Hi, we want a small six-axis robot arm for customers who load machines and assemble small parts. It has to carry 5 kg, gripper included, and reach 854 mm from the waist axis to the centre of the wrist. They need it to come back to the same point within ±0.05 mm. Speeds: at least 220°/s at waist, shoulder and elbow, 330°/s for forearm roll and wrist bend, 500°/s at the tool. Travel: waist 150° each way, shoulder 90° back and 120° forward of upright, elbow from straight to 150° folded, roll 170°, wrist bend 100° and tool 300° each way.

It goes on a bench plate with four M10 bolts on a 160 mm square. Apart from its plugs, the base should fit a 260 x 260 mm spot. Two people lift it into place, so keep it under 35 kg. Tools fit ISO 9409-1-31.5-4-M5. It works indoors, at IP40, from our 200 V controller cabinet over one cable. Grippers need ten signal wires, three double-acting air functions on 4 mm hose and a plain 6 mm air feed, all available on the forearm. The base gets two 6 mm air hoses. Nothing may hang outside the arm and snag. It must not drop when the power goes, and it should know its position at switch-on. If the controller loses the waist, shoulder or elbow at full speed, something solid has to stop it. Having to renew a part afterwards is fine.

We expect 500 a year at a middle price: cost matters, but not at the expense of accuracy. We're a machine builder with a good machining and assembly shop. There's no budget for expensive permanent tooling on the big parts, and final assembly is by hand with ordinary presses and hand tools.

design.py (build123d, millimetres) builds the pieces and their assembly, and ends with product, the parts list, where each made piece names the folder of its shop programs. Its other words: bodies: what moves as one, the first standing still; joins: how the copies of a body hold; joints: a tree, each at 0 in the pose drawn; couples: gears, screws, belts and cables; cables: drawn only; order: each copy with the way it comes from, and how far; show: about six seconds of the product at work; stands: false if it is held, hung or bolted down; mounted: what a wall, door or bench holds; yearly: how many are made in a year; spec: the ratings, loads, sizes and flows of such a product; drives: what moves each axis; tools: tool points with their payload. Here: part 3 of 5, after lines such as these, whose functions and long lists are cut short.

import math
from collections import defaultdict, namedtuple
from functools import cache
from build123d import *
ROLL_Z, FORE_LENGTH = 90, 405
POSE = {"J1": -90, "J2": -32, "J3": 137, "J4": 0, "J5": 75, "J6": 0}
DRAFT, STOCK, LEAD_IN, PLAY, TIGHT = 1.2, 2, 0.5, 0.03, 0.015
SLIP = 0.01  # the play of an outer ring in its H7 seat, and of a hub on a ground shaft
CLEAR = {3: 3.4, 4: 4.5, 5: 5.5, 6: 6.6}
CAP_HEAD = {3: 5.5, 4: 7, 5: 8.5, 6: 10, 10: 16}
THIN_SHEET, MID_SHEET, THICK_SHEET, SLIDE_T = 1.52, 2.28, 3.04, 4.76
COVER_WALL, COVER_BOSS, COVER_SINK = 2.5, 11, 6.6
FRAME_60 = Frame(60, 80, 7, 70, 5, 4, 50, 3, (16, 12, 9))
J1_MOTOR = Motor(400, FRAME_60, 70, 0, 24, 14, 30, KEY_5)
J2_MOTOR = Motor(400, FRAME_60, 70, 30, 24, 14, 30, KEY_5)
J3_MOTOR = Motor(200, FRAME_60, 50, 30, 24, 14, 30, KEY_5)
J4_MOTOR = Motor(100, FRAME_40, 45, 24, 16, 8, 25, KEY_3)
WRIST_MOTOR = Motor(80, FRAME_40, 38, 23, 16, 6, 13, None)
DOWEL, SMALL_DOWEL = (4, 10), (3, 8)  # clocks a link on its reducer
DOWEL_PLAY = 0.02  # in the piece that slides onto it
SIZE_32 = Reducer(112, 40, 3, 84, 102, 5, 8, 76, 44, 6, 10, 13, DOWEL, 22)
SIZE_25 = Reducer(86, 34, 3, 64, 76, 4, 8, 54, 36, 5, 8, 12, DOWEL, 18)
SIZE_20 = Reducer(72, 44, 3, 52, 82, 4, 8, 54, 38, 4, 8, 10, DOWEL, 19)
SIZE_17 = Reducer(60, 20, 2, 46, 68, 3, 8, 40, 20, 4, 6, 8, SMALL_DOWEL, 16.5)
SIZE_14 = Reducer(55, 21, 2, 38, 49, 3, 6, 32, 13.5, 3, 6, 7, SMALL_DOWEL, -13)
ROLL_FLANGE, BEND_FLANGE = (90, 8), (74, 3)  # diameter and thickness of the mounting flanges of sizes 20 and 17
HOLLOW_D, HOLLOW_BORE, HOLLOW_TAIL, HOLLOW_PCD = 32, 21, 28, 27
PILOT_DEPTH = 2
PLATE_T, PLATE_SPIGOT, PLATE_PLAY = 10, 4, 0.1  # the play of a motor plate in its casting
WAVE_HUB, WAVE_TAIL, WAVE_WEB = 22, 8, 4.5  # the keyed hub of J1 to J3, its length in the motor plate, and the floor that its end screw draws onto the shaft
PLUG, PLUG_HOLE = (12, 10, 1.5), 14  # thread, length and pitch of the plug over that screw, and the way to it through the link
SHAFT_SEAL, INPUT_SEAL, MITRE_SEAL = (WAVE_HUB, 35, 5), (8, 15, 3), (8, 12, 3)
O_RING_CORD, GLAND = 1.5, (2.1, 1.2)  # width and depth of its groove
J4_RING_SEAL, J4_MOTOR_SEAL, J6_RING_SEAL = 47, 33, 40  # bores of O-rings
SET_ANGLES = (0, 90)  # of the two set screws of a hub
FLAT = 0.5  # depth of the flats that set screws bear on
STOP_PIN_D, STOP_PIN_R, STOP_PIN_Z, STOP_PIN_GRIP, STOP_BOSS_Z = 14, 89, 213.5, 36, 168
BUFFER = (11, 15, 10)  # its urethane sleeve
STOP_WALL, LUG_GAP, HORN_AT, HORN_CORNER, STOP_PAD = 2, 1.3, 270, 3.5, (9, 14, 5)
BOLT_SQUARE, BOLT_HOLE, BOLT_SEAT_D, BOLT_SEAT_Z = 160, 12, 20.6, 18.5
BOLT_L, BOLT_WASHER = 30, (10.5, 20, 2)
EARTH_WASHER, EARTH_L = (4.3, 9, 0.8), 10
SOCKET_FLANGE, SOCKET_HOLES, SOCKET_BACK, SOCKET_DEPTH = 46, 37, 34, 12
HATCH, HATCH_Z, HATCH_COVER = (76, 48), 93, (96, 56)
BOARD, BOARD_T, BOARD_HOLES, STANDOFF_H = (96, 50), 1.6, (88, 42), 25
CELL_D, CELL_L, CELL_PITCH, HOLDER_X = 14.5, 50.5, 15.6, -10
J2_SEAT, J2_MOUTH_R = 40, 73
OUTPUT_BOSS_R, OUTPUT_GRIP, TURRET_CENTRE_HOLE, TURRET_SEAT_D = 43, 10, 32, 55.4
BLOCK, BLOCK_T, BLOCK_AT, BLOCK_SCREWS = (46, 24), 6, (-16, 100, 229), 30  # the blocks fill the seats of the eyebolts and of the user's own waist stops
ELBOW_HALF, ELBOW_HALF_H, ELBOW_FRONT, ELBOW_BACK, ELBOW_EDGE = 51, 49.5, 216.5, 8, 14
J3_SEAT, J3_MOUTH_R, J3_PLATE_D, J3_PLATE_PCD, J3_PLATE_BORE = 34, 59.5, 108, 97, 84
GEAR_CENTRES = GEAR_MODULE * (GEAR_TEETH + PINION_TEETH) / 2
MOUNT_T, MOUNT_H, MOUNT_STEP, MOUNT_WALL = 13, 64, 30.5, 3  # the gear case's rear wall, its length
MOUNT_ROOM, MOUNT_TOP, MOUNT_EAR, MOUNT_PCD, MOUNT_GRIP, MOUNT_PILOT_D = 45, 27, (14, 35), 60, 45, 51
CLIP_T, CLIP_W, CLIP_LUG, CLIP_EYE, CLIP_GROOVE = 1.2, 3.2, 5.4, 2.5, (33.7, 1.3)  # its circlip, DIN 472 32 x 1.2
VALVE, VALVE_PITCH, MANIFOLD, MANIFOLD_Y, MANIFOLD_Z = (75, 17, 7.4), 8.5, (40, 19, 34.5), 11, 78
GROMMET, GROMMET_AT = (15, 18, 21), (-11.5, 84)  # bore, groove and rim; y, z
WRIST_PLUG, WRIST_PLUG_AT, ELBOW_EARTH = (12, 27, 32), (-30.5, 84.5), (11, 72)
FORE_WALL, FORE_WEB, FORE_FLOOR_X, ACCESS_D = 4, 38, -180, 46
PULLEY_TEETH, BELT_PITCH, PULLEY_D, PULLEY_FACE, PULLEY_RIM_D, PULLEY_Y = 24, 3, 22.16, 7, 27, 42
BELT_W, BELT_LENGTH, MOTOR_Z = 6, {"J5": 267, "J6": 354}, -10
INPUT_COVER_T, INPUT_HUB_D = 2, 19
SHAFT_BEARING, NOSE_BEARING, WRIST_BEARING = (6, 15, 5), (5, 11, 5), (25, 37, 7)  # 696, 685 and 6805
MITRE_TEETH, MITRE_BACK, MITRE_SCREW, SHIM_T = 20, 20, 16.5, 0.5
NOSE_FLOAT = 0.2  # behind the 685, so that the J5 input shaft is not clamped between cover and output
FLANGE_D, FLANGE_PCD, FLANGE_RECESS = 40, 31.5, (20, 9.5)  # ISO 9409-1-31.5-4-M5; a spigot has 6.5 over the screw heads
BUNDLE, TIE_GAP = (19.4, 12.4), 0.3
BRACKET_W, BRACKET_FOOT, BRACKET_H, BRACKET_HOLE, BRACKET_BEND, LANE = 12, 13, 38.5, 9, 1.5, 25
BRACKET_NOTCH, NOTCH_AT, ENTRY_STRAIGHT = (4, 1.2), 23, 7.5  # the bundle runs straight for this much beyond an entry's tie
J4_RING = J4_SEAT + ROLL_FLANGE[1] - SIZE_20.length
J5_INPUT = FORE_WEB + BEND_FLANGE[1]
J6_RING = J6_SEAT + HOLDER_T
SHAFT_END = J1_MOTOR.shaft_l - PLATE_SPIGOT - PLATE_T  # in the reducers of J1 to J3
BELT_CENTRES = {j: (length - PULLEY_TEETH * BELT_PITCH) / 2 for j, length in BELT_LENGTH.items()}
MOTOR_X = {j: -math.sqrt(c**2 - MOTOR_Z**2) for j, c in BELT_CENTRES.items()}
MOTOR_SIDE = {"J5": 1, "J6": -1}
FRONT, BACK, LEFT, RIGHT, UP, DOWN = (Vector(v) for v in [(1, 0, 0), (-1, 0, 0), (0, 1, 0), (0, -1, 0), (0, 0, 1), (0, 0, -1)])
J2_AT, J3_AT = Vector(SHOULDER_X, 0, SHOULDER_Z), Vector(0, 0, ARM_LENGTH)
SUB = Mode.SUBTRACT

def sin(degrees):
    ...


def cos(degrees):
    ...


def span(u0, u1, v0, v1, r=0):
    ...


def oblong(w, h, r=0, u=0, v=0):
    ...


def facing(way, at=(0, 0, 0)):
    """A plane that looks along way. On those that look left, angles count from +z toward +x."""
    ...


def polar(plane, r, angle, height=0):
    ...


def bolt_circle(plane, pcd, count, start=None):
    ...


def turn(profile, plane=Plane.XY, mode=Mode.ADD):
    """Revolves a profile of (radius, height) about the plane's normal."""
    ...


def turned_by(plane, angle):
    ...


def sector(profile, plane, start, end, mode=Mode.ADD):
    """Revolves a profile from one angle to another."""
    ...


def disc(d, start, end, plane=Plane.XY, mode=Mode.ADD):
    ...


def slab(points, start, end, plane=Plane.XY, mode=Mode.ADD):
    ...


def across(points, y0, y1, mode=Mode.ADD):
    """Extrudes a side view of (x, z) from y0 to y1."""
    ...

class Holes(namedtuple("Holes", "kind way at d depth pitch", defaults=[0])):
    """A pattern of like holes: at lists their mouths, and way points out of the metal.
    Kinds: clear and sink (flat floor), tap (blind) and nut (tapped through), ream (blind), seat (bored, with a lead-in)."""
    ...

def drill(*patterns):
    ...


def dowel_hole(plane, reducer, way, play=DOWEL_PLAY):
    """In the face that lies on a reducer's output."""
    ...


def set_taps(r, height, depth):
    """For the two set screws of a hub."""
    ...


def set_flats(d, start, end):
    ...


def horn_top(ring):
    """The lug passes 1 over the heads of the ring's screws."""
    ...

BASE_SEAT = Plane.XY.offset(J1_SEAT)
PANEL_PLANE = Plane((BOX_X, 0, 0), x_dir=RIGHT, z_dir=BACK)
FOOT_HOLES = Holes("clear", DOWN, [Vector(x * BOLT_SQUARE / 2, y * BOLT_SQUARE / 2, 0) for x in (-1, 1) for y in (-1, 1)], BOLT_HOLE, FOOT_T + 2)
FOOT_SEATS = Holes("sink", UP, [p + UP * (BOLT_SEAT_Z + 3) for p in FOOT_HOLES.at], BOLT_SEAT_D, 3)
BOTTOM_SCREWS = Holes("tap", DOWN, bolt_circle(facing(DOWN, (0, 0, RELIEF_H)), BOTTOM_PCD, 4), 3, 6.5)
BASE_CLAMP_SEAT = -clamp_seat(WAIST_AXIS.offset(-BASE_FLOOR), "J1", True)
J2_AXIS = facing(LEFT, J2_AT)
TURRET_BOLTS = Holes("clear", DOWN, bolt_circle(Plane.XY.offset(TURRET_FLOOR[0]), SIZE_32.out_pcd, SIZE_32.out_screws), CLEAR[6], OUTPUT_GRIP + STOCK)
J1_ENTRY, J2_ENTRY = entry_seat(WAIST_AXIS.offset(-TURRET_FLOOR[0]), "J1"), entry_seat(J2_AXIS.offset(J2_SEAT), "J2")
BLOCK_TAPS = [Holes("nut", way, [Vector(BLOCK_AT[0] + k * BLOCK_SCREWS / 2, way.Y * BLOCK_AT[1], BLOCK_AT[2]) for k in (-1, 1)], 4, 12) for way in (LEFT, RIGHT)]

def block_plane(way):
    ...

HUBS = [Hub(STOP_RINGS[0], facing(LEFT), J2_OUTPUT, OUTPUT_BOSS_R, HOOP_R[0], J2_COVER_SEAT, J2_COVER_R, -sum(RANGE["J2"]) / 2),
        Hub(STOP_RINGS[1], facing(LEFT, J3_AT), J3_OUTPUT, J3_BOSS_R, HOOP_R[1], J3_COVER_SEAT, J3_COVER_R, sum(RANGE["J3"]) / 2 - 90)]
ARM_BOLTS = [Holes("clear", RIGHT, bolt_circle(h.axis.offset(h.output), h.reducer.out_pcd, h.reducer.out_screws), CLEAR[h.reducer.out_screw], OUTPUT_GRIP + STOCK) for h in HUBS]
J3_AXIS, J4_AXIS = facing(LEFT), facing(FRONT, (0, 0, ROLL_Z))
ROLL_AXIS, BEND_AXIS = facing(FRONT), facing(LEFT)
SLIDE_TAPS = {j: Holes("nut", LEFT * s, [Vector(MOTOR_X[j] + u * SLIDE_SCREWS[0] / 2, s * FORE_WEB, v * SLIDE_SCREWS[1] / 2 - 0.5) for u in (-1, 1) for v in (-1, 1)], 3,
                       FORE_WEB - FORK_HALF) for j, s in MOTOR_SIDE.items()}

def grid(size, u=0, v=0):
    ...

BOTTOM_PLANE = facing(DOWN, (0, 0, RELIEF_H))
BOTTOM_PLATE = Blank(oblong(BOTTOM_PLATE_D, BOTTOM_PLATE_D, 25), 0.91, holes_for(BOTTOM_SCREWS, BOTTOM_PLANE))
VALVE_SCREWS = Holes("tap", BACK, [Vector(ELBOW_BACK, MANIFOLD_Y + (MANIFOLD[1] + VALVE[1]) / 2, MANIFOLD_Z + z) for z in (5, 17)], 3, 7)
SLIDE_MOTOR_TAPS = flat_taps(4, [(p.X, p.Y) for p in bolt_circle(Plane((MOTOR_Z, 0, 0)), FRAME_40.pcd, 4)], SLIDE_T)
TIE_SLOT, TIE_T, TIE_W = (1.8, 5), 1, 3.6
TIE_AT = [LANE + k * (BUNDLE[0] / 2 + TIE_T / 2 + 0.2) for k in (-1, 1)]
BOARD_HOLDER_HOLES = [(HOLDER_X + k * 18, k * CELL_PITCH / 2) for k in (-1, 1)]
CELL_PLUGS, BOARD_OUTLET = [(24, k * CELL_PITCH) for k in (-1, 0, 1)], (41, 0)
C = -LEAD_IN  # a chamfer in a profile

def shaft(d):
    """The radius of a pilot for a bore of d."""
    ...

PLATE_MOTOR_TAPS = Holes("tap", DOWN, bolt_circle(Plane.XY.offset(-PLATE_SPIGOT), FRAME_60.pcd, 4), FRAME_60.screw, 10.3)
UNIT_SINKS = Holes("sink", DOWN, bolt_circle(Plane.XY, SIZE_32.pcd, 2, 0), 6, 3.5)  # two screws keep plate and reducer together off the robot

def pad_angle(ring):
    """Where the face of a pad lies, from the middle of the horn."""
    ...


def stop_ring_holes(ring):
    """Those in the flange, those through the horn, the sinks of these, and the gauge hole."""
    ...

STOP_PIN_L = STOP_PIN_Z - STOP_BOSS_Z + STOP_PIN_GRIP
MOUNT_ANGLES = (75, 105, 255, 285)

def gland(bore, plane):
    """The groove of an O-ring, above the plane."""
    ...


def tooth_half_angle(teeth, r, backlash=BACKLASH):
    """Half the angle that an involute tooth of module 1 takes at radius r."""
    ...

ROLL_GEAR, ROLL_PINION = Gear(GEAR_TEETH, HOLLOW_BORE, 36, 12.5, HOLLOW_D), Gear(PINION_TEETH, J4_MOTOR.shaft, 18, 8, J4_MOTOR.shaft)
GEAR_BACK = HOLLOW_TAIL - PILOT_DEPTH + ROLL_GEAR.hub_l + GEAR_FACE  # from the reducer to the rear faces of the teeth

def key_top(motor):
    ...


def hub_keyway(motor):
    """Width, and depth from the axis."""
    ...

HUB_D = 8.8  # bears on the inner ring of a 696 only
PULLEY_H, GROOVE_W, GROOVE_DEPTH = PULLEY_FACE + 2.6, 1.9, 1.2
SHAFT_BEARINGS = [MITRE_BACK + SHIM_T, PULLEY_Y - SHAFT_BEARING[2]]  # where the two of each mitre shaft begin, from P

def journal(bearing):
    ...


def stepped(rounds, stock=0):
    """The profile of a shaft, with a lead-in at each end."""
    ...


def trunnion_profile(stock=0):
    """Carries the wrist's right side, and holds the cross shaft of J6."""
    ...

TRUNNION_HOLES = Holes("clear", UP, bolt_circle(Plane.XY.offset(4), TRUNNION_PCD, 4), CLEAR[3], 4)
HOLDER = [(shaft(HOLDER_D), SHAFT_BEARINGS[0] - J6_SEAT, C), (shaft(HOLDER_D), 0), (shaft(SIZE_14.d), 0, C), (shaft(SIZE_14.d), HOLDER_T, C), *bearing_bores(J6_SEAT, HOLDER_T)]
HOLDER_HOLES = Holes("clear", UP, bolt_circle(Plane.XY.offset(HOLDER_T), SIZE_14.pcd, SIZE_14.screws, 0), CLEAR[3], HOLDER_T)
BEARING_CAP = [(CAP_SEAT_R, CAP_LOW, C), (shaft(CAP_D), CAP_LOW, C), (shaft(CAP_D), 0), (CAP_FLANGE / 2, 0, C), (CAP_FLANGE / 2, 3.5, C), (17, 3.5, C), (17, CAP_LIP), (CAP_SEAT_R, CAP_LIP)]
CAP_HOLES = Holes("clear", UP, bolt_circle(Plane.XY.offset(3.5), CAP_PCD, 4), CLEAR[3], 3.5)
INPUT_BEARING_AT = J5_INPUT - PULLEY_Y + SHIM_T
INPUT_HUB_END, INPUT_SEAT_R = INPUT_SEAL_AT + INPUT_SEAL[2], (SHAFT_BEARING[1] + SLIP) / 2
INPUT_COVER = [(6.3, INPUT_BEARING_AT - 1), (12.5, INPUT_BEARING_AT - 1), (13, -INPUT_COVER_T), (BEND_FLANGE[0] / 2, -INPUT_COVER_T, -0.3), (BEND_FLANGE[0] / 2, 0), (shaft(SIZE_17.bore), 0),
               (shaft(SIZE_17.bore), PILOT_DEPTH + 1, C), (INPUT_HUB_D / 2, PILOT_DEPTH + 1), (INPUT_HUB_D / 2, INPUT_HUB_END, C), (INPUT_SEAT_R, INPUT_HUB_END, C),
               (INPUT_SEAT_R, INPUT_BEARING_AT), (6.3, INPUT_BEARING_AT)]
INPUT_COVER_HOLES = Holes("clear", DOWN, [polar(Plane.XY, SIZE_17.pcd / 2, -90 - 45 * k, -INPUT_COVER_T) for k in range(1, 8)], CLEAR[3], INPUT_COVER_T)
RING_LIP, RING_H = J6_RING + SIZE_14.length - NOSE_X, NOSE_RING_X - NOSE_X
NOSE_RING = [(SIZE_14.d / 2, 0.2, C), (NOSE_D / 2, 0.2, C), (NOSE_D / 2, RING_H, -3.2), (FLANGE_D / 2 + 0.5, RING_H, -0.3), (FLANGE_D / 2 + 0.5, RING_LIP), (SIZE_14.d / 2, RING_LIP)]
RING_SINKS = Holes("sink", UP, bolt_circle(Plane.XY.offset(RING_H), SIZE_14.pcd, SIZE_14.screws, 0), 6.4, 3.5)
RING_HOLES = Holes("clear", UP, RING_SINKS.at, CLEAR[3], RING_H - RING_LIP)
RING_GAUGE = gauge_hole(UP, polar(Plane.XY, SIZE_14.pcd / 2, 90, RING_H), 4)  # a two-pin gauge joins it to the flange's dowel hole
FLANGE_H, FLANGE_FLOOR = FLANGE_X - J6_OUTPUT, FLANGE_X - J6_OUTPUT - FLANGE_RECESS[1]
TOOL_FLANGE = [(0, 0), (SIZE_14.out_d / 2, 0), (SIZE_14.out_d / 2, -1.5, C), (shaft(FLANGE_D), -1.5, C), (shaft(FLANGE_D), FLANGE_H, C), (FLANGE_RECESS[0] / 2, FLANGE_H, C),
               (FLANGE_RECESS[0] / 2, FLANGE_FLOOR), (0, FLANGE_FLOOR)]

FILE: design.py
FLANGE_TAPS = Holes("tap", UP, bolt_circle(Plane.XY.offset(FLANGE_H), FLANGE_PCD, 4), 5, 8)
FLANGE_DOWEL = Holes("ream", UP, [Vector(FLANGE_PCD / 2, 0, FLANGE_H)], 5, 7)
FLANGE_HOLES = Holes("clear", UP, bolt_circle(Plane.XY.offset(FLANGE_FLOOR), SIZE_14.out_pcd, SIZE_14.out_screws), CLEAR[3], FLANGE_FLOOR)
FLANGE_CLOCK = dowel_hole(Plane.XY, SIZE_14, DOWN)
BLOCK_EDGE = oblong(*BLOCK, BLOCK[1] / 2)
BLOCK_SINKS = Holes("sink", UP, [Vector(k * BLOCK_SCREWS / 2, 0, BLOCK_T) for k in (-1, 1)], 7.5, 4)
BLOCK_HOLES = Holes("clear", UP, BLOCK_SINKS.at, CLEAR[4], BLOCK_T)


def turned(profile, *holes):
    with BuildPart() as piece:
        turn(profile)
        drill(*holes)
    return piece.part


def make_trunnion():
    return turned(trunnion_profile(), TRUNNION_HOLES)


def make_bearing_holder():
    return turned(HOLDER, HOLDER_HOLES)


def make_bearing_cap():
    return turned(BEARING_CAP, CAP_HOLES)


def make_j5_input_cover():
    return turned(INPUT_COVER, INPUT_COVER_HOLES)


def make_nose_ring():
    """The sinks of its screws run out through the bevel as scallops."""
    with BuildPart() as ring:
        add(turned(NOSE_RING, RING_HOLES, RING_GAUGE))
        with BuildSketch(Plane.XY.offset(RING_H)):
            with PolarLocations(SIZE_14.pcd / 2 + 5, SIZE_14.screws):
                SlotCenterToCenter(10, RING_SINKS.d)
        extrude(amount=-RING_SINKS.depth, mode=SUB)
    return ring.part


def make_tool_flange():
    return turned(TOOL_FLANGE, FLANGE_TAPS, FLANGE_DOWEL, FLANGE_HOLES, FLANGE_CLOCK)


def make_turret_block():
    with BuildPart() as block:
        slab(BLOCK_EDGE, 0, BLOCK_T)
        drill(BLOCK_SINKS, BLOCK_HOLES)
    return block.part


# ================================================================ bought motors: flange on z = 0, plugs toward +x
def motor_length(motor):
    return motor.stator + motor.brake + motor.encoder


def motor_plugs(motor):
    """Where the power lead and the encoder lead end."""
    x = motor.frame.side / 2 + motor.frame.plug[2]
    return Vector(x, 0, motor.frame.plug[1] - motor.stator), Vector(x, 0, motor.encoder / 2 - motor_length(motor))


def motor_body(motor, start, end, plug=None):
    """A length of the square body, relieved at its corners for the flange screws."""
    frame = motor.frame
    slab(oblong(frame.side, frame.side, -frame.side / 12), start, end)
    for p in bolt_circle(Plane.XY, frame.pcd + 4, 4):
        disc(CAP_HEAD[frame.screw] + 6, start, end, Plane(p), SUB)
    if plug:
        slab(oblong(*frame.plug[:2], 1, v=plug.Z), frame.side / 2 - 1, plug.X, Plane.YZ)


@cache
def make_motor(motor):
    frame = motor.frame
    with BuildPart() as case:
        motor_body(motor, -motor.stator, -frame.flange, motor_plugs(motor)[0])
        slab(oblong(frame.side, frame.side, -(frame.side - frame.corner * cos(45))), -frame.flange, 0)
        turn([(0, 0), (shaft(frame.pilot), 0), (shaft(frame.pilot), frame.pilot_h, C), (0, frame.pilot_h)])
        disc(frame.side * 0.55, 6 - motor.stator, -frame.flange - 2, mode=SUB)
        disc(motor.shaft + 0.04, -motor.stator, frame.pilot_h, mode=SUB)
        drill(Holes("clear", UP, bolt_circle(Plane.XY, frame.pcd, 4), CLEAR[frame.screw], frame.flange))
    return case.part


@cache
def make_brake(motor):
    with BuildPart() as brake:
        motor_body(motor, -motor.stator - motor.brake, -motor.stator)
        disc(motor.frame.side * 0.7 + 1, -motor.stator - 8, -motor.stator - 3, mode=SUB)
        disc(motor.shaft + 0.5, -motor.stator - motor.brake, -motor.stator, mode=SUB)
    return brake.part


@cache
def make_encoder(motor):
    end = -motor_length(motor)
    with BuildPart() as encoder:
        motor_body(motor, end, end + motor.encoder, motor_plugs(motor)[1])
        disc(motor.frame.side * 0.6 + 1, end + 4, end + motor.encoder, mode=SUB)
    return encoder.part


def key_outline(motor):
    return oblong(motor.key.side, motor.key.length, motor.key.side / 2, v=motor.shaft_l - 1 - motor.key.length / 2)


def make_key(motor):
    with BuildPart() as key:
        slab(key_outline(motor), key_top(motor) - motor.key.side, key_top(motor), Plane.YZ)
    return key.part


END_TAP = Holes("nut", UP, [UP * J1_MOTOR.shaft_l], 5, 13)


@cache
def make_rotor(motor):
    """The shaft with its keyway or two flats, the magnets, the brake's disc and the encoder's disc."""
    frame, end = motor.frame, 6 - motor_length(motor)
    with BuildPart() as rotor:
        turn([(0, end), (shaft(motor.shaft), end), (shaft(motor.shaft), motor.shaft_l, C), (0, motor.shaft_l)])
        disc(frame.side * 0.55 - 1, 6.1 - motor.stator, -frame.flange - 2.1)
        if motor.brake:
            disc(frame.side * 0.7, -motor.stator - 7, -motor.stator - 4)
        disc(frame.side * 0.6, end, end + 1.5)
        if motor.key:
            slab(key_outline(motor), motor.shaft / 2 - motor.key.sunk, motor.shaft, Plane.YZ, SUB)
        else:
            set_flats(motor.shaft, 4, motor.shaft_l)
        if frame == FRAME_60:
            drill(END_TAP)
    return rotor.part


# ================================================================ bought strain wave reducers: input face on z = 0
KEYED = (SIZE_32, SIZE_25)
HOLLOW_TAPS = Holes("nut", DOWN, bolt_circle(Plane.XY.offset(-HOLLOW_TAIL), HOLLOW_PCD, 4), 3, 8)
CAM_TAPS = set_taps(7, 2.5, 5)  # of size 14


def chamber(unit):
    """From where to where the flexspline's cup lies; the crossed rollers lie beyond."""
    return 11 if unit == SIZE_20 else 0, 13 if unit == SIZE_17 else round(unit.length * 0.55)


def roller_race(unit, play):
    middle, r = (chamber(unit)[1] + unit.length) / 2, unit.out_d / 2 + play
    return [(r, middle - 2.5 - play), (r + 2.5 + play, middle), (r, middle + 2.5 + play)]


def ring_holes(unit):
    if unit == SIZE_17:
        return Holes("clear", DOWN, [p + UP * INPUT_COVER_T for p in INPUT_COVER_HOLES.at], CLEAR[unit.screw], BEND_FLANGE[1])
    spots = bolt_circle(Plane.XY.offset(unit.length), unit.pcd, unit.screws, 0 if unit == SIZE_14 else None)
    return Holes("clear", UP, spots, CLEAR[unit.screw], ROLL_FLANGE[1] if unit == SIZE_20 else unit.length)


def ring_taps(unit):
    """Threads in the input face, for the J4 gear case and for the large motor plate."""
    return {SIZE_20: [Holes("nut", DOWN, [polar(Plane.XY, MOUNT_PCD / 2, a) for a in MOUNT_ANGLES], 5, 12)], SIZE_32: [Holes("nut", DOWN, UNIT_SINKS.at, 3, 7)]}.get(unit, [])


def output_taps(unit):
    face = Plane.XY.offset(unit.length + unit.proud)
    plug = [Holes("nut", UP, [face.origin], PLUG[0], PLUG[1] + 2.5, PLUG[2])] if unit in KEYED else []
    return [Holes("nut", UP, bolt_circle(face, unit.out_pcd, unit.out_screws), unit.out_screw, unit.out_thread), *plug]


@cache
def make_reducer_ring(unit, sunk=False):
    """sunk: the heads of its screws lie below its face."""
    (start, end), r, holes = chamber(unit), unit.out_d / 2 + 0.03, ring_holes(unit)
    with BuildPart() as ring:
        turn([(0, 0), (shaft(unit.d), 0, C), (shaft(unit.d), unit.length, C), (0, unit.length)])
        if unit == SIZE_20:
            disc(ROLL_FLANGE[0], unit.length - ROLL_FLANGE[1], unit.length)
            disc(MOUNT_PILOT_D, 0, PILOT_DEPTH + GLAND[1], mode=SUB)
            disc(HOLLOW_D + 0.04, 0, start, mode=SUB)
        elif unit == SIZE_14:
            gland(J6_RING_SEAL, Plane.XY)
        else:
            if unit == SIZE_17:
                disc(BEND_FLANGE[0], 0, BEND_FLANGE[1])
            disc(unit.bore + 4.6, 0, GLAND[1], mode=SUB)
        turn([(0, start), (unit.bore / 2, start), (unit.bore / 2, end), (r, end), *roller_race(unit, 0.03), (r, unit.length), (0, unit.length)], mode=SUB)
        drill(holes, *ring_taps(unit))
        if sunk:
            drill(Holes("sink", UP, holes.at, CAP_HEAD[unit.screw] + 0.5, unit.screw))
    return ring.part


@cache
def make_reducer_output(unit):
    (start, end), cup, face = chamber(unit), unit.bore / 2 - 0.1, unit.length + unit.proud
    centre = HOLLOW_BORE / 2 if unit == SIZE_20 else PLUG[0] / 2 if unit in KEYED else 0
    lip = start + (4 if unit in (SIZE_20, SIZE_14) else 8)
    play, spare = (DOWEL_PLAY, 1) if unit == SIZE_20 else (-TIGHT, 0)  # of the dowel in its hole
    with BuildPart() as output:
        turn([(centre, end), (cup - 0.8, end - 1), (cup - 0.8, lip), (cup, lip), (cup, end - 0.2), (shaft(unit.out_d) - 3, end - 0.2), (shaft(unit.out_d) - 3, end + 0.2),
              (shaft(unit.out_d), end + 0.2), *roller_race(unit, -PLAY / 2), (shaft(unit.out_d), face, C), (centre, face)])
        drill(*output_taps(unit), Holes("sink", UP, [Vector(unit.dowel_at, 0, face)], unit.dowel[0] + play, unit.dowel[1] / 2 + spare))
        if unit == SIZE_25:
            disc(WAVE_HUB + 1, end - 1, SHAFT_END + WAVE_WEB + 0.5, mode=SUB)
        elif unit == SIZE_17:
            disc(NOSE_BEARING[1] + SLIP, end - 1, end + NOSE_BEARING[2] + NOSE_FLOAT, mode=SUB)
            disc(NOSE_BEARING[1] - 1.6, end, end + NOSE_BEARING[2] + 1, mode=SUB)
    return output.part


@cache
def make_wave_generator(unit):
    """The cam with its hub; sizes 17 and 20 come on their input shaft."""
    (start, end), cam = chamber(unit), unit.bore / 2 - 1
    with BuildPart() as wave:
        disc(2 * cam, {SIZE_20: start + 4, SIZE_17: INPUT_HUB_END + 0.6, SIZE_14: 5}.get(unit, 11), end - 1.5)
        if unit == SIZE_20:
            turn([(0, -HOLLOW_TAIL), (shaft(HOLLOW_D), -HOLLOW_TAIL, -0.3), (shaft(HOLLOW_D), end - 2), (0, end - 2)])
            disc(HOLLOW_BORE, -HOLLOW_TAIL, end, mode=SUB)
            drill(HOLLOW_TAPS)
        elif unit == SIZE_17:
            outer, inner = J5_INPUT - PULLEY_Y - PULLEY_H, INPUT_BEARING_AT + SHAFT_BEARING[2]
            turn(stepped([(SHAFT_BEARING[0] - SLIP, outer, INPUT_BEARING_AT), (journal(SHAFT_BEARING), INPUT_BEARING_AT, inner), (INPUT_SEAL[0], inner, end - 2), (NOSE_BEARING[0] + 1.6, end - 2, end),
                          (journal(NOSE_BEARING), end, end + NOSE_BEARING[2])]))
            set_flats(SHAFT_BEARING[0], outer, outer + PULLEY_H - 1.5)
        elif unit == SIZE_14:
            disc(HUB_D, PULLEY_Y - J6_RING, 0.4)
            disc(14, 0.4, 5)
            disc(SHAFT_BEARING[0], -5, end, mode=SUB)
            drill(*CAM_TAPS)
        else:
            width, depth = hub_keyway(J1_MOTOR)
            turn([(J1_MOTOR.shaft / 2, -WAVE_TAIL, C), (WAVE_HUB / 2, -WAVE_TAIL, C), (WAVE_HUB / 2, SHAFT_END + WAVE_WEB), (0, SHAFT_END + WAVE_WEB), (0, SHAFT_END), (J1_MOTOR.shaft / 2, SHAFT_END)])
            disc(J1_MOTOR.shaft, 0, SHAFT_END, mode=SUB)
            slab(span(0, depth, -width / 2, width / 2), -WAVE_TAIL, SHAFT_END, mode=SUB)
            disc(CLEAR[END_TAP.d], SHAFT_END, SHAFT_END + WAVE_WEB, mode=SUB)
    return wave.part


# ================================================================ other bought parts
def make_mitre_gear():
    """Module 1, 20 teeth, with its cone's apex at the origin."""
    pitch, virtual, small = MITRE_TEETH / 2, MITRE_TEETH / cos(45), 0.7

    def spot(h, angle, size=1):
        return polar(Plane.XY, (pitch + h * cos(45)) * size, angle, (pitch - h * sin(45)) * size)

    def tooth(size):
        heights = (-1.6, -0.8, -0.3, 0.3, 0.95)
        flank = [(h, tooth_half_angle(virtual, virtual / 2 + h, 0.12) / cos(45)) for h in heights]
        return [spot(h, way * a, size) for way in (-1, 1) for h, a in flank[::-way]]

    back = Plane(spot(0, 0), z_dir=(1, 0, 1))
    flat = [p - back.z_dir * back.to_local_coords(p).Z for p in tooth(1)]
    one = Solid.make_loft([Wire.make_polygon([p * size for p in flat]) for size in (small, 1)], ruled=True)
    root, heel = spot(-1.25, 0), spot(-2.4, 0)
    with BuildPart() as gear:
        turn([(3, root.Z * small + 0.6), (root.X * small - 0.6, root.Z * small + 0.6), (root.X * small, root.Z * small), (root.X, root.Z), (heel.X, heel.Z), (8, heel.Z + 0.3),
              (8, MITRE_BACK, C), (3, MITRE_BACK)])
        add([one.rotate(Axis.Z, 360 * k / MITRE_TEETH) for k in range(MITRE_TEETH)])
        drill(*MITRE_TAPS)
    return gear.part


MITRE_TAPS = set_taps(8, MITRE_SCREW, 6)


def make_belt(joint):
    """From the motor's pulley at -x to the driven one at the origin. Only the teeth of its free spans are drawn"""
    r, centres = PULLEY_D / 2, BELT_CENTRES[joint]
    teeth = [(-9 - k * BELT_PITCH + du, r + dv) for k in range(int((centres - 18) / BELT_PITCH) + 1) for du, dv in ((0.9, 0), (0.5, -1.1), (-0.5, -1.1), (-0.9, 0))]
    with BuildPart() as belt:
        slab(span(-centres - r - 1.2, r + 1.2, -r - 1.2, r + 1.2, r + 1.2), 0, BELT_W)
        slab([(r, -r, r), (r, r, r), *teeth, (-centres - r, r, r), (-centres - r, -r, r), *[(u, -v) for u, v in teeth[::-1]]], 0, BELT_W, mode=SUB)
    return belt.part

def make_bearing_ring(size, outer):
    """Balls, cage and shields are drawn as part of the outer ring, and reach into the inner ring's groove."""
    bore, d, width = size
    step = (d - bore) * 0.16

    def race(r):
        return [(r, 0.3 * width), (r - step / 2, width / 2), (r, 0.7 * width)]

    if outer:
        inner = bore / 2 + step + 0.02
        return turned([(inner, 0.3), (d / 2 - step, 0.3), (d / 2 - step, 0), (d / 2, 0, -0.3), (d / 2, width, -0.3), (d / 2 - step, width), (d / 2 - step, width - 0.3), (inner, width - 0.3),
                       *race(inner)[::-1]])
    return turned([(bore / 2, 0), (bore / 2 + step, 0), *race(bore / 2 + step), (bore / 2 + step, width), (bore / 2, width)])


def make_circlip():
    """As it sits in its groove, with its gap toward +x."""
    r, gap, lug = CLIP_GROOVE[0] / 2, 15, 22  # half the angle of the gap, and the angle of a lug
    with BuildPart() as clip:
        sector(span(r - CLIP_W, r, 0, CLIP_T), Plane.XY, gap, 360 - gap)
        for way in (1, -1):
            sector(span(r - CLIP_LUG, r, 0, CLIP_T), Plane.XY, way * gap, way * (gap + lug))
            disc(CLIP_EYE, 0, CLIP_T, Plane(polar(Plane.XY, r - CLIP_W, way * (gap + lug / 2))), SUB)
    return clip.part


def make_shaft_seal(size):
    """Its rubber rim is 0.2 over the bore, and its lip looks along z."""
    r, outer, width = size[0] / 2, size[1] / 2 + 0.1, size[2]
    rim, k = min(0.3 * width, (outer - r) / 4), min((outer - r) / 4, 1)
    return turned([(r + k, 0), (outer, 0, -0.3), (outer, width), (outer - rim, width), (outer - rim, 0.3 * width), (r + 2.2 * k, 0.3 * width), (r + 1.8 * k, 0.8 * width), (r - 0.1, 0.72 * width)])


def make_o_ring(bore):
    with BuildPart() as ring:
        Torus((bore + O_RING_CORD) / 2, O_RING_CORD / 2)
    return ring.part


def make_ring(bore, d, height):
    return turned(span(bore / 2, d / 2, 0, height))


def make_nut():
    """ISO 4032 M4."""
    with BuildPart() as nut:
        with BuildSketch():
            RegularPolygon(3.5, 6, major_radius=False)
        extrude(amount=3.2)
        turn([(2, 0), (4.1, 0, -0.6), (4.1, 3.2, -0.6), (2, 3.2)], mode=Mode.INTERSECT)
    return nut.part


def make_dowel(size):
    return turned([(0, 0), (size[0] / 2, 0, -0.3), (size[0] / 2, size[1], -0.3), (0, size[1])])


def make_pad(size):
    """Urethane, with its four edges along y rounded, as cut from strip."""
    with BuildPart() as pad:
        across(span(-size[0] / 2, size[0] / 2, 0, size[2], 1.5), -size[1] / 2, size[1] / 2)
    return pad.part


LABEL = (50, 30, 0.2)


def make_warning_label():
    """For the rear end of a motor that holds up the arm."""
    with BuildPart() as label:
        slab(oblong(*LABEL[:2], 2), 0, LABEL[2])
    return label.part


def make_plug():
    """DIN 906; its thread's taper is left out"""
    with BuildPart() as plug:
        turn([(0, -PLUG[1]), (PLUG[0] / 2, -PLUG[1], -1), (PLUG[0] / 2, 0), (0, 0)])
        with BuildSketch():
            RegularPolygon(3, 6, major_radius=False)
        extrude(amount=-5, mode=SUB)
    return plug.part


def make_grease_nipple():
    """DIN 71412 A, M6."""
    with BuildPart() as nipple:
        with BuildSketch():
            RegularPolygon(3.5, 6, major_radius=False)
        extrude(amount=3)
        turn([(0, -5.5), (3, -5.5, C), (3, 1), (2.4, 1), (2.4, 5.5), (3.25, 7, 1.5), (1.8, 10), (0, 10)])
    return nipple.part


def make_grommet():
    """Its groove grips the valve plate, which lies on z = 0."""
    bore, groove, rim = (d / 2 for d in GROMMET)
    return turned([(bore, -1.5, 0.7), (rim, -1.5, 0.7), (rim, 0), (groove + 0.1, 0), (groove + 0.1, MID_SHEET), (rim, MID_SHEET), (rim, MID_SHEET + 1.5, 0.7), (bore, MID_SHEET + 1.5, 0.7)])


def make_wrist_plug():
    """Plug and socket as mated, with a sprung barb at each end of the socket's flange; the valve plate lies on z = 0."""
    width, height, length = WRIST_PLUG
    end = height / 2
    barb = [(end - 0.9, MID_SHEET - 0.4), (end, MID_SHEET - 0.4), (end, 0), (end + 0.6, 0), (end, -3), (end, -10), (end - 2.5, -10), (end - 2.5, -9), (end - 0.9, -9)]
    with BuildPart() as plug:
        slab(oblong(width, height - 4, 1), -length / 2, length / 2)
        slab(oblong(width + 3, height + 3, 1), MID_SHEET, MID_SHEET + 1.5)
        for way in (1, -1):
            slab([(way * v, z) for v, z in barb], -3, 3, Plane.YZ)
    return plug.part


def make_fork_plug():
    """A blind grommet, which takes up the scatter of its cast hole and wall."""
    r, under = ACCESS_D / 2, -FORE_WALL - 0.8
    return turned([(0, 0), (r - 3.5, 0), (r - 3.5, under - 2.5), (r - 1, under - 2.5), (r + 1.6, under), (r + 0.9, under + 0.8), (r + 0.9, 0), (r + 3, 0), (r + 3, 1.5, 1), (0, 1.5)])


def make_main_socket():
    with BuildPart() as socket:
        slab(oblong(SOCKET_FLANGE, SOCKET_FLANGE, 4), 0, 3)
        turn([(0, -THICK_SHEET - SOCKET_DEPTH), (SOCKET_BACK / 2, -THICK_SHEET - SOCKET_DEPTH, C), (SOCKET_BACK / 2, 1), (19, 1), (19, 22, -1), (16, 22), (16, 8), (0, 8)])
        slab(oblong(3, 2, v=15.5), 7, 20)
        with Locations(Plane.XY.offset(12)), PolarLocations(10.5, 12):
            Cylinder(0.8, 8)
        drill(Holes("clear", UP, [Vector(u, v, 3) for u, v in grid((SOCKET_HOLES, SOCKET_HOLES))], CLEAR[3], 3))
    return socket.part


SOCKET_TAIL, PORT_TAIL, INLET_TAIL, FITTING_L = 11, 10, 12, 6


def make_user_socket():
    """With its ribbed dust cap."""
    with BuildPart() as socket:
        turn([(0, -SOCKET_TAIL), (6.5, -SOCKET_TAIL), (6.5, -8), (8, -8, C), (8, 0), (10, 0), (10, 2), (8.5, 2), (8.5, 4), (11, 4), (11, 15, 1.5), (0, 15)])
        with Locations(Plane.XY.offset(9)), PolarLocations(11.2, 12):
            Cylinder(0.8, 12, mode=SUB)
    return socket.part


def air_fitting(thread, tail, tail_d, bore, flats, height, mouth):
    """A bulkhead fitting, open from the mouth in its head to the end of its tail."""
    with BuildPart() as fitting:
        with BuildSketch():
            RegularPolygon(flats / 2, 6, major_radius=False)
        extrude(amount=height * 0.6)
        turn([(0, -tail), (tail_d / 2, -tail), (tail_d / 2, -FITTING_L), (thread / 2, -FITTING_L, C), (thread / 2, 1), (flats / 2 - 0.4, 1), (flats / 2 - 0.4, height, C), (0, height)])
        disc(bore, -tail, height, mode=SUB)
        disc(mouth, 1, height, mode=SUB)
    return fitting.part


def make_air_inlet():
    return air_fitting(10, INLET_TAIL, 8.6, 6, 13, 12, 6.2)


def make_air_port(tube):
    """Push-in outside. Inside, the 6 mm hose is pushed in too, and a 4 mm hose has a barb."""
    return air_fitting(10, PORT_TAIL, 8.6, 6, 13, 12, 6.2) if tube == 6 else air_fitting(6, PORT_TAIL, 3, 2, 9, 12, 4.2)


# where the lines leave the manifold, as (y, z): two outlets for each valve, and below them the supply and the plug
VALVE_Z = [MANIFOLD_Z + 13 + k * VALVE_PITCH for k in range(3)]
VALVE_OUTLETS = [(MANIFOLD_Y + y, z) for y in (-4.5, 4.5) for z in VALVE_Z]
VALVE_SUPPLY, VALVE_PLUG = ((MANIFOLD_Y + y, MANIFOLD_Z + 4.5) for y in (-4.5, 5))
VALVE_MOUTH = ELBOW_BACK - 3


def make_valves():
    """Three double-solenoid valves of the 7 mm class on their manifold, with its foot and push-in fittings, drawn in the elbow housing's place."""
    (length, width, height), foot = MANIFOLD, 8
    face = MANIFOLD_Y + width / 2
    with BuildPart() as valves:
        slab(span(ELBOW_BACK, ELBOW_BACK + length, face - width, face), MANIFOLD_Z, MANIFOLD_Z + height)
        slab(span(ELBOW_BACK, ELBOW_BACK + foot, face, face + VALVE[1]), MANIFOLD_Z, MANIFOLD_Z + 22)
        for z in VALVE_Z:
            slab(oblong(*VALVE[:2], 1, ELBOW_BACK + foot + 0.5 + VALVE[0] / 2, face + VALVE[1] / 2), z - VALVE[2] / 2, z + VALVE[2] / 2)
        for (y, z), tube in [*((at, 4) for at in VALVE_OUTLETS), (VALVE_SUPPLY, 6)]:
            turn(span(tube / 2, tube / 4 + 2.7, VALVE_MOUTH, ELBOW_BACK), facing(FRONT, (0, y, z)))
        slab(oblong(7, 7, 1, *VALVE_PLUG), VALVE_MOUTH, ELBOW_BACK, Plane.YZ)
        drill(VALVE_SCREWS._replace(kind="nut"))
    return valves.part


CELL_Z = 5 + CELL_D / 2
HOLDER_TAPS = Holes("nut", DOWN, [Vector(u, v, 0) for u, v in BOARD_HOLDER_HOLES], 3, 7)


def make_cell_holder():
    with BuildPart() as holder:
        slab(oblong(CELL_L - 6, 3 * CELL_PITCH + 1, 1, u=HOLDER_X), 0, CELL_Z + 2.5)
        for _, v in CELL_PLUGS:
            disc(CELL_D + 0.1, -50, 50, Plane((0, v, CELL_Z), z_dir=FRONT), SUB)
        slab(oblong(CELL_L - 22, 60, u=HOLDER_X), CELL_Z - 2, 20, mode=SUB)
        drill(HOLDER_TAPS)
    return holder.part


def make_cell():
    return turned([(0, -CELL_L / 2), (CELL_D / 2, -CELL_L / 2, 0.8), (CELL_D / 2, CELL_L / 2, 0.8), (0, CELL_L / 2)])


def make_cable_tie():
    """Through a bracket's slots and round the harness, which lies toward +x with its middle at z = 0."""
    half, far = (TIE_AT[1] - TIE_AT[0] + TIE_T) / 2, THIN_SHEET + BUNDLE[1] + 2 * TIE_GAP
    with BuildPart() as tie:
        across([(-TIE_T, -half, 1), (far + TIE_T, -half, 3), (far + TIE_T, half, 3), (-TIE_T, half, 1)], -TIE_W / 2, TIE_W / 2)
        across([(0, TIE_T - half), (far, TIE_T - half, 2), (far, half - TIE_T, 2), (0, half - TIE_T)], -TIE_W, TIE_W, SUB)
        across(span(3, 7.5, half - 0.5, half + 2.5), -2.6, 2.6)
    return tie.part


def make_entry_tie():
    """In a bracket's notches and round the harness, which runs along the blade, on the side of +x."""
    neck, half, far = BRACKET_W / 2 - BRACKET_NOTCH[1], BUNDLE[1] / 2 + TIE_GAP, THIN_SHEET + BUNDLE[0] + 2 * TIE_GAP
    with BuildPart() as tie:
        for t, mode in ((TIE_T, Mode.ADD), (0, SUB)):
            loop = [(-t, neck + t, t), (THIN_SHEET + 0.8 - 0.4 * t, neck + t, 0), (THIN_SHEET + 2.5 - 0.4 * t, half + t, 1 + t), (far + t, half + t, 2 + t)]
            slab([(u, way * v, r) for way in (1, -1) for u, v, r in loop[::way]], -TIE_W / 2, TIE_W / 2, mode=mode)
        slab(span(-3.5, -0.5, -2.3, 2.3), -2.6, 2.6)
    return tie.part


HEX_KEY = {3: 2.5, 4: 3, 5: 4, 6: 5, 10: 8}


@cache
def make_screw(standard, d, length):
    """Cap (ISO4762), pan head (ISO7045), button head (ISO7380) and set screws (ISO4026)."""
    shank, key = [(0, -length), (d / 2, -length, -0.12 * d), (d / 2, 0)], HEX_KEY[d]
    with BuildPart() as screw:
        if standard == "ISO4026":
            turn([*shank, (0, 0)])
            top, key = 0, d / 2
        elif standard == "ISO4762":
            turn([*shank, (CAP_HEAD[d] / 2, 0), (CAP_HEAD[d] / 2, d, -0.1 * d), (0, d)])
            top = d
        else:
            r, top = {3: (2.8, 2.4), 4: (4, 3.1)}[d] if standard == "ISO7045" else (0.95 * d, 0.55 * d)
            turn([*shank, (r, 0), (r, top, 0.7 * top), (0, top)])
            key = 2 if d == 3 else 2.5
        with BuildSketch(Plane.XY.offset(top)):
            if standard == "ISO7045":
                Rectangle(d, 0.7)
                Rectangle(0.7, d)
            else:
                RegularPolygon(key / 2, 6, major_radius=False)
        extrude(amount=-0.45 * d, mode=SUB)
    return screw.part


BENCH_Z = BOLT_L - BOLT_SEAT_Z - BOLT_WASHER[2]  # the mounting face; the floor bolts reach so far into the bench
BASE = Pos(0, 0, BENCH_Z) * Rot(0, 0, -90)
TURRET = BASE * Rot(0, 0, POSE["J1"])
ARM = TURRET * Pos(J2_AT) * Rot(0, POSE["J2"], 0)
ELBOW = ARM * Pos(J3_AT) * Rot(0, POSE["J3"] - 90, 0)
FOREARM = ELBOW * Pos(FORE_LENGTH, 0, ROLL_Z) * Rot(POSE["J4"], 0, 0)
WRIST = FOREARM * Rot(0, POSE["J5"], 0)
FLANGE = WRIST * Rot(POSE["J6"], 0, 0)
LINK = {"base": BASE, "turret": TURRET, "upper arm": ARM, "elbow": ELBOW, "forearm": FOREARM, "wrist": WRIST, "flange": FLANGE}


def point(frame, p=(0, 0, 0)):
    return (frame * Pos(Vector(p))).position


def heading(frame, way=UP):
    return point(frame, way) - point(frame)


def up(z, angle=0):
    return Pos(0, 0, z) * Rot(0, 0, angle)


FLIP = Rot(180, 0, 0)
# where each drive's motor plate, reducer and motor stand
J1_DRIVE = BASE * BASE_SEAT.location
J2_DRIVE = TURRET * J2_AXIS.offset(J2_SEAT).location
J3_DRIVE = ELBOW * J3_AXIS.offset(J3_SEAT).location
J4_UNIT = ELBOW * J4_AXIS.offset(J4_RING).location
J4_MOUNT = J4_UNIT * up(-MOUNT_H)
J5_UNIT = FOREARM * facing(RIGHT, LEFT * J5_INPUT).location
J6_LINE, CROSS_LINE = WRIST * ROLL_AXIS.location, WRIST * facing(RIGHT).location
SLIDES = {j: FOREARM * facing(LEFT * s, (MOTOR_X[j], s * FORE_WEB, 0)).location for j, s in MOTOR_SIDE.items()}
MOTOR_AT = {"J1": J1_DRIVE * up(-PLATE_SPIGOT, 180), "J2": J2_DRIVE * up(-PLATE_SPIGOT, -90), "J3": J3_DRIVE * up(-PLATE_SPIGOT), "J4": J4_MOUNT * Pos(-GEAR_CENTRES, 0, 0) * up(0, 90),
            "J5": SLIDES["J5"] * Pos(MOTOR_Z, 0, 0), "J6": SLIDES["J6"] * Pos(MOTOR_Z, 0, 0) * up(0, 90)}
MOTORS = {"J1": J1_MOTOR, "J2": J2_MOTOR, "J3": J3_MOTOR, "J4": J4_MOTOR, "J5": WRIST_MOTOR, "J6": WRIST_MOTOR}
REDUCERS = {"J1": SIZE_32, "J2": SIZE_32, "J3": SIZE_25, "J4": SIZE_20, "J5": SIZE_17, "J6": SIZE_14}
CARRIER = {"J1": "base", "J2": "turret", "J3": "elbow", "J4": "elbow", "J5": "forearm", "J6": "forearm"}  # the link that each motor rides on
PANEL_AT = BASE * PANEL_PLANE.location
BOARD_TOP = PANEL_AT * Pos(0, HATCH_Z, THICK_SHEET - STANDOFF_H)

# ================================================================ every copy, in the order of assembly
places, bodies, joins = defaultdict(list), {name: [] for name in LINK}, []


def copy(piece, body, *spots):
    """Sets down copies of a piece on a body, and gives their names."""
    names = [f"{piece}-{len(places[piece]) + k + 1}" for k in range(len(spots))]
    places[piece] += spots
    bodies.setdefault(body, []).extend(names)
    return names


def put(names, frame=None, way=UP, travel=250):
    return {"put": names, "from": list(heading(frame, way)), "travel": travel} if frame else {"put": names}


def fit(piece, body, spot, way=UP, travel=250):
    """One copy, which comes along a direction of its own."""
    return put(copy(piece, body, spot), spot, way, travel)


def screws(size, body, frame, holes, lift=0, travel=250):
    spots = [frame * place for place in holes.places(lift)]
    return put(copy(size, body, *spots), spots[0], UP, travel)


def set_screws(length, body, frame, height):
    """The two of a hub on a 6 mm shaft; their tips bear on its flats."""
    reach = SHAFT_BEARING[0] / 2 - FLAT + length
    return [fit(f"Set screw M3x{length}", body, frame * up(height, angle) * facing(FRONT, FRONT * reach).location, UP, 60) for angle in SET_ANGLES]


def joined(step, other, how):
    joins.extend([name, other, how] for name in step["put"])
    return step


def group(name, steps):
    return {"group": name, "steps": steps}


def motor_steps(joint, plate, taps, size, rotor_angle=0):
    """Motor, brake and encoder come as one unit. It gets its key, on J4 its pinion too, and is screwed to its plate from behind."""
    motor, at, body, rotor = MOTORS[joint], MOTOR_AT[joint], CARRIER[joint], f"{joint} rotor"
    name, spun = "Wrist" if motor == WRIST_MOTOR else joint, at * up(0, rotor_angle)
    parts = ["motor", "brake", "encoder"] if motor.brake else ["motor", "encoder"]
    names = [n for part in parts for n in copy(f"{name} {part}", body, at)] + copy(f"{name} rotor", rotor, spun)
    fixing = screws(size, body, plate, taps, motor.frame.flange)
    if not motor.key:
        return [put(names, at, DOWN), fixing]
    steps = [put(names), fit(f"Key {motor.key.side}", rotor, spun, FRONT, 30)]
    if joint == "J4":
        pinion = spun * up(MOUNT_H - GEAR_BACK - ROLL_PINION.hub_l)
        steps += [fit("J4 pinion", rotor, pinion, UP, 60), fit("Set screw M3x4", rotor, pinion * facing(FRONT, (key_top(motor) + 4, 0, ROLL_PINION.hub_l / 2)).location, UP, 30)]
    return [group(f"{joint} motor", steps), put([f"@{joint} motor"], at, DOWN), fixing]


def dowel(joint, body, output, link=None):
    """Pressed half its length into the reducer's output."""
    unit = REDUCERS[joint]
    spot = output * Pos(unit.dowel_at, 0, unit.length + unit.proud - unit.dowel[1] / 2)
    return joined(fit("Dowel" if unit.dowel == DOWEL else "Small dowel", body, spot, DOWN if link else UP, 30), link or f"{joint} output-1", "press")


def o_ring(bore, body, gland_at, way):
    return fit(f"O-ring {bore}", body, gland_at * up(GLAND[1] / 2), way, 60)


def large_drive(joint, at, plate, output_body, output_angle):
    """Built on the bench. The dowel is pressed in while the reducer is still open behind, with an anvil in the cup under the output.
    With the plug and the end screw out, the motor draws back from the wave generator, which stays in the reducer on its seal."""
    body, unit, rotor, ring = CARRIER[joint], REDUCERS[joint], f"{joint} rotor", at * up(PLATE_T)
    wave, output, names = MOTOR_AT[joint] * up(PLATE_SPIGOT + PLATE_T), ring * up(0, output_angle), copy(plate, body, at)
    return [put(names),
            joined(fit("Shaft seal", body, ring * up(PILOT_DEPTH - 0.5 - SHAFT_SEAL[2])), names[0], "press"),
            *motor_steps(joint, at, PLATE_MOTOR_TAPS, "Screw M5x16"),
            fit(f"{joint} wave generator", rotor, wave), fit("Screw M5x16", rotor, wave * up(SHAFT_END + WAVE_WEB)),
            o_ring(unit.bore, body, ring, UP),
            group(f"{joint} unit", [put(copy(f"{joint} reducer", body, ring) + copy(f"{joint} output", output_body, output)), dowel(joint, output_body, output)]),
            put([f"@{joint} unit"], ring),
            *([screws("Screw M3x12", body, at, UNIT_SINKS, -UNIT_SINKS.depth)] if unit == SIZE_32 else []),
            fit("Plug", output_body, output * up(unit.length + unit.proud - 0.5))]


def stop_steps(hub, drive_at, sizes):
    """The stop ring, the reducer's screws in its flange and in its horn, and the two pads."""
    ring, body, at = hub.ring, CARRIER[hub.joint], drive_at * up(PLATE_T + hub.reducer.length, HORN_AT)
    flange, _, horn, _ = stop_ring_holes(ring)
    steps = [fit(f"{hub.joint} stop ring", body, at), *(screws(size, body, at, holes, lift) for size, holes, lift in zip(sizes, (flange, horn), (0, -horn.depth)))]
    for way in (1, -1):
        flank = turned_by(Plane.XY.offset(horn_top(ring) - STOP_PAD[1] / 2), way * pad_angle(ring))
        seat = Plane(flank.from_local_coords((hub.lug_r - STOP_PAD[0] / 2 - 0.3, -way * STOP_PAD[2])), x_dir=flank.x_dir, z_dir=flank.y_dir * way)
        steps.append(joined(put(copy("Stop pad", body, at * seat.location), at, UP, 40), f"{hub.joint} stop ring-1", "glue"))
    return steps


ties = []  # closed once the harness is in


def bracket(body, seat, piece, tie_at, hanging=True):
    """A harness bracket on its seat, and its tie for later. A hanging one reaches through a window, blade first."""
    at = LINK[body] * seat.location
    spot = at * up(THIN_SHEET) * FLIP if hanging else at
    names = copy("Harness bracket", body, spot)
    ties.append(joined({"put": copy(piece, body, spot * tie_at), "in_place": "tied"}, names[0], "tie"))
    return [put(names, at), fit("Pan screw M4x8", body, at * up(THIN_SHEET))]


def entry_bracket(body, seat):
    return bracket(body, seat, "Entry tie", Pos(BRACKET_HOLE - THIN_SHEET, 0, NOTCH_AT))


def bearing(number, at, way, housing_body, shaft_body, pressed_on=None, pressed_in=None):
    """Only one of its rings is tight, and the press bears on that one."""
    outer, inner = copy(f"Bearing {number} outer ring", housing_body, at), copy(f"Bearing {number} inner ring", shaft_body, at)
    joins.append([inner[0], pressed_on, "press"] if pressed_on else [outer[0], pressed_in, "press"])
    return put(outer + inner, at, way, 60)


def mitre_cartridge(sleeve, sleeve_at, line, body, angle, lip):
    """A sleeve with its sealing ring, whose lip looks up or down, the shaft with two bearings, its shim and its mitre gear."""
    names, spun, mouth = copy(sleeve, "wrist", sleeve_at), line * up(0, angle), line * up(SHAFT_BEARINGS[1] - 0.5)
    seal = put(copy("Mitre seal", "wrist", mouth * (up(-MITRE_SEAL[2]) if lip == UP else FLIP)), line, UP, 60)
    spindle = fit("Mitre shaft", body, spun, DOWN, 80)
    return [put(names), joined(seal, names[0], "press"), spindle, *(bearing(696, line * up(z), way, "wrist", body, spindle["put"][0]) for z, way in zip(SHAFT_BEARINGS, (DOWN, UP))),
            fit("Shim", body, spun * up(MITRE_BACK), DOWN, 60), fit("Mitre gear", body, spun, DOWN, 60), *set_screws(5, body, spun, MITRE_SCREW)]


TURN_OVER = up(0, sum(SET_ANGLES)) * FLIP  # keeps the set screws on the flats


def pulley(body, at, rim_outside):
    """at stands on the pulley's inner end and looks outward."""
    spot = at if rim_outside else at * up(PULLEY_H) * TURN_OVER
    return [put(copy("Pulley", body, spot), at, UP, 60), *set_screws(6, body, at, PULLEY_H / 2)]


def wrist_motor(joint):
    at, taps = SLIDES[joint], Holes("nut", DOWN, [Vector(p.X, p.Y, 0) for p in SLIDE_MOTOR_TAPS.at[::2]], 4, 0)
    steps = [put(copy("Sliding plate", "forearm", at)), *motor_steps(joint, at, taps, "Screw M4x10"), *pulley(f"{joint} rotor", MOTOR_AT[joint] * up(PULLEY_Y - FORE_WEB), False)]
    way = LEFT * MOTOR_SIDE[joint]
    belt = FOREARM * Plane(way * (PULLEY_Y + (PULLEY_H - BELT_W) / 2), x_dir=(-MOTOR_X[joint], 0, -MOTOR_Z), z_dir=way).location
    # the endless belt is slipped over both pulleys, and tensioned by sliding the plate before its screws are tightened
    return [group(f"{joint} motor unit", steps), put([f"@{joint} motor unit"], at), {"put": copy(f"{joint} belt", "forearm", belt), "in_place": "wound"},
            screws("Screw M3x10", "forearm", FOREARM, SLIDE_TAPS[joint], SLIDE_T)]


def cover(piece, body, holes, grip=COVER_WALL, at=None):
    link = LINK[body]
    return [put(copy(piece, body, link * at if at else link), link, holes.way), screws(f"Pan screw M3x{grip + 5.5:g}", body, link, holes, grip)]


def plate(piece, body, plane, holes, blank, size="Pan screw M3x8"):
    return [fit(piece, body, LINK[body] * plane.location, UP, 60), screws(size, body, LINK[body], holes, blank.t, 60)]


def base_steps():
    pin = BASE * Pos(-STOP_PIN_R, 0, STOP_BOSS_Z - STOP_PIN_GRIP)
    return [group("foot", [put(copy("Base", "base", BASE)), *plate("Bottom plate", "base", BOTTOM_PLANE, BOTTOM_SCREWS, BOTTOM_PLATE, "Button screw M3x6")]), put(["@foot"]),
            *({"put": copy("Washer M10", "base", BASE * Pos(p.X, p.Y, BOLT_SEAT_Z)), "path": [[0, 0, 30], list(heading(BASE, p))]} for p in FOOT_HOLES.at),
            screws(f"Bolt M10x{BOLT_L}", "base", BASE, FOOT_SEATS, BOLT_WASHER[2] - FOOT_SEATS.depth, 60),
            *bracket("base", BASE_CLAMP_SEAT, "Cable tie", Pos(BRACKET_HOLE, 0, LANE) * up(0, 180), False),
            joined(fit("Stop pin", "base", pin), "Base-1", "press"), joined(fit("Buffer", "base", pin * up(STOP_PIN_L - BUFFER[2])), "Stop pin-1", "press"),
            group("J1 drive", large_drive("J1", J1_DRIVE, "Large motor plate", "turret", POSE["J1"])), put(["@J1 drive"], J1_DRIVE),
            screws("Screw M5x55", "base", J1_DRIVE * up(PLATE_T), ring_holes(SIZE_32), -SIZE_32.screw)]


def turret_steps():
    steps = [group("turret", [put(copy("Turret", "turret", TURRET)), *entry_bracket("turret", J1_ENTRY)]), put(["@turret"], TURRET),
             screws("Screw M6x20", "turret", TURRET, TURRET_BOLTS._replace(way=UP), OUTPUT_GRIP), *entry_bracket("turret", J2_ENTRY),
             group("J2 drive", large_drive("J2", J2_DRIVE, "Large motor plate", "upper arm", POSE["J2"])), put(["@J2 drive"], J2_DRIVE),
             *stop_steps(HUBS[0], J2_DRIVE, ["Screw M5x65", "Screw M5x80"])]
    for taps in BLOCK_TAPS:
        steps += [fit("Turret block", "turret", TURRET * block_plane(taps.way).location, UP, 40), screws("Screw M4x12", "turret", TURRET, taps, BLOCK_T - BLOCK_SINKS.depth, 40)]
    return steps


def hub_screws(k, size):
    return screws(size, "upper arm", ARM, ARM_BOLTS[k]._replace(way=LEFT), OUTPUT_GRIP)


def arm_steps():
    steps = [put(copy("Upper arm", "upper arm", ARM))]
    for hub in HUBS:
        steps += [joined(fit(f"{hub.joint} liner", "upper arm", ARM * hub.axis.location, DOWN, 80), "Upper arm-1", "glue"),
                  *bracket("upper arm", hub.clamp, "Cable tie", Pos(BRACKET_HOLE - THIN_SHEET, 0, LANE) * FLIP)]
    return [group("arm", steps), put(["@arm"], ARM, LEFT), hub_screws(0, "Screw M6x20")]


def earth_screw(body, frame, tap):
    return [screws("Earth washer", body, frame, tap, 0, 40), screws("Earth screw", body, frame, tap, EARTH_WASHER[2], 40)]
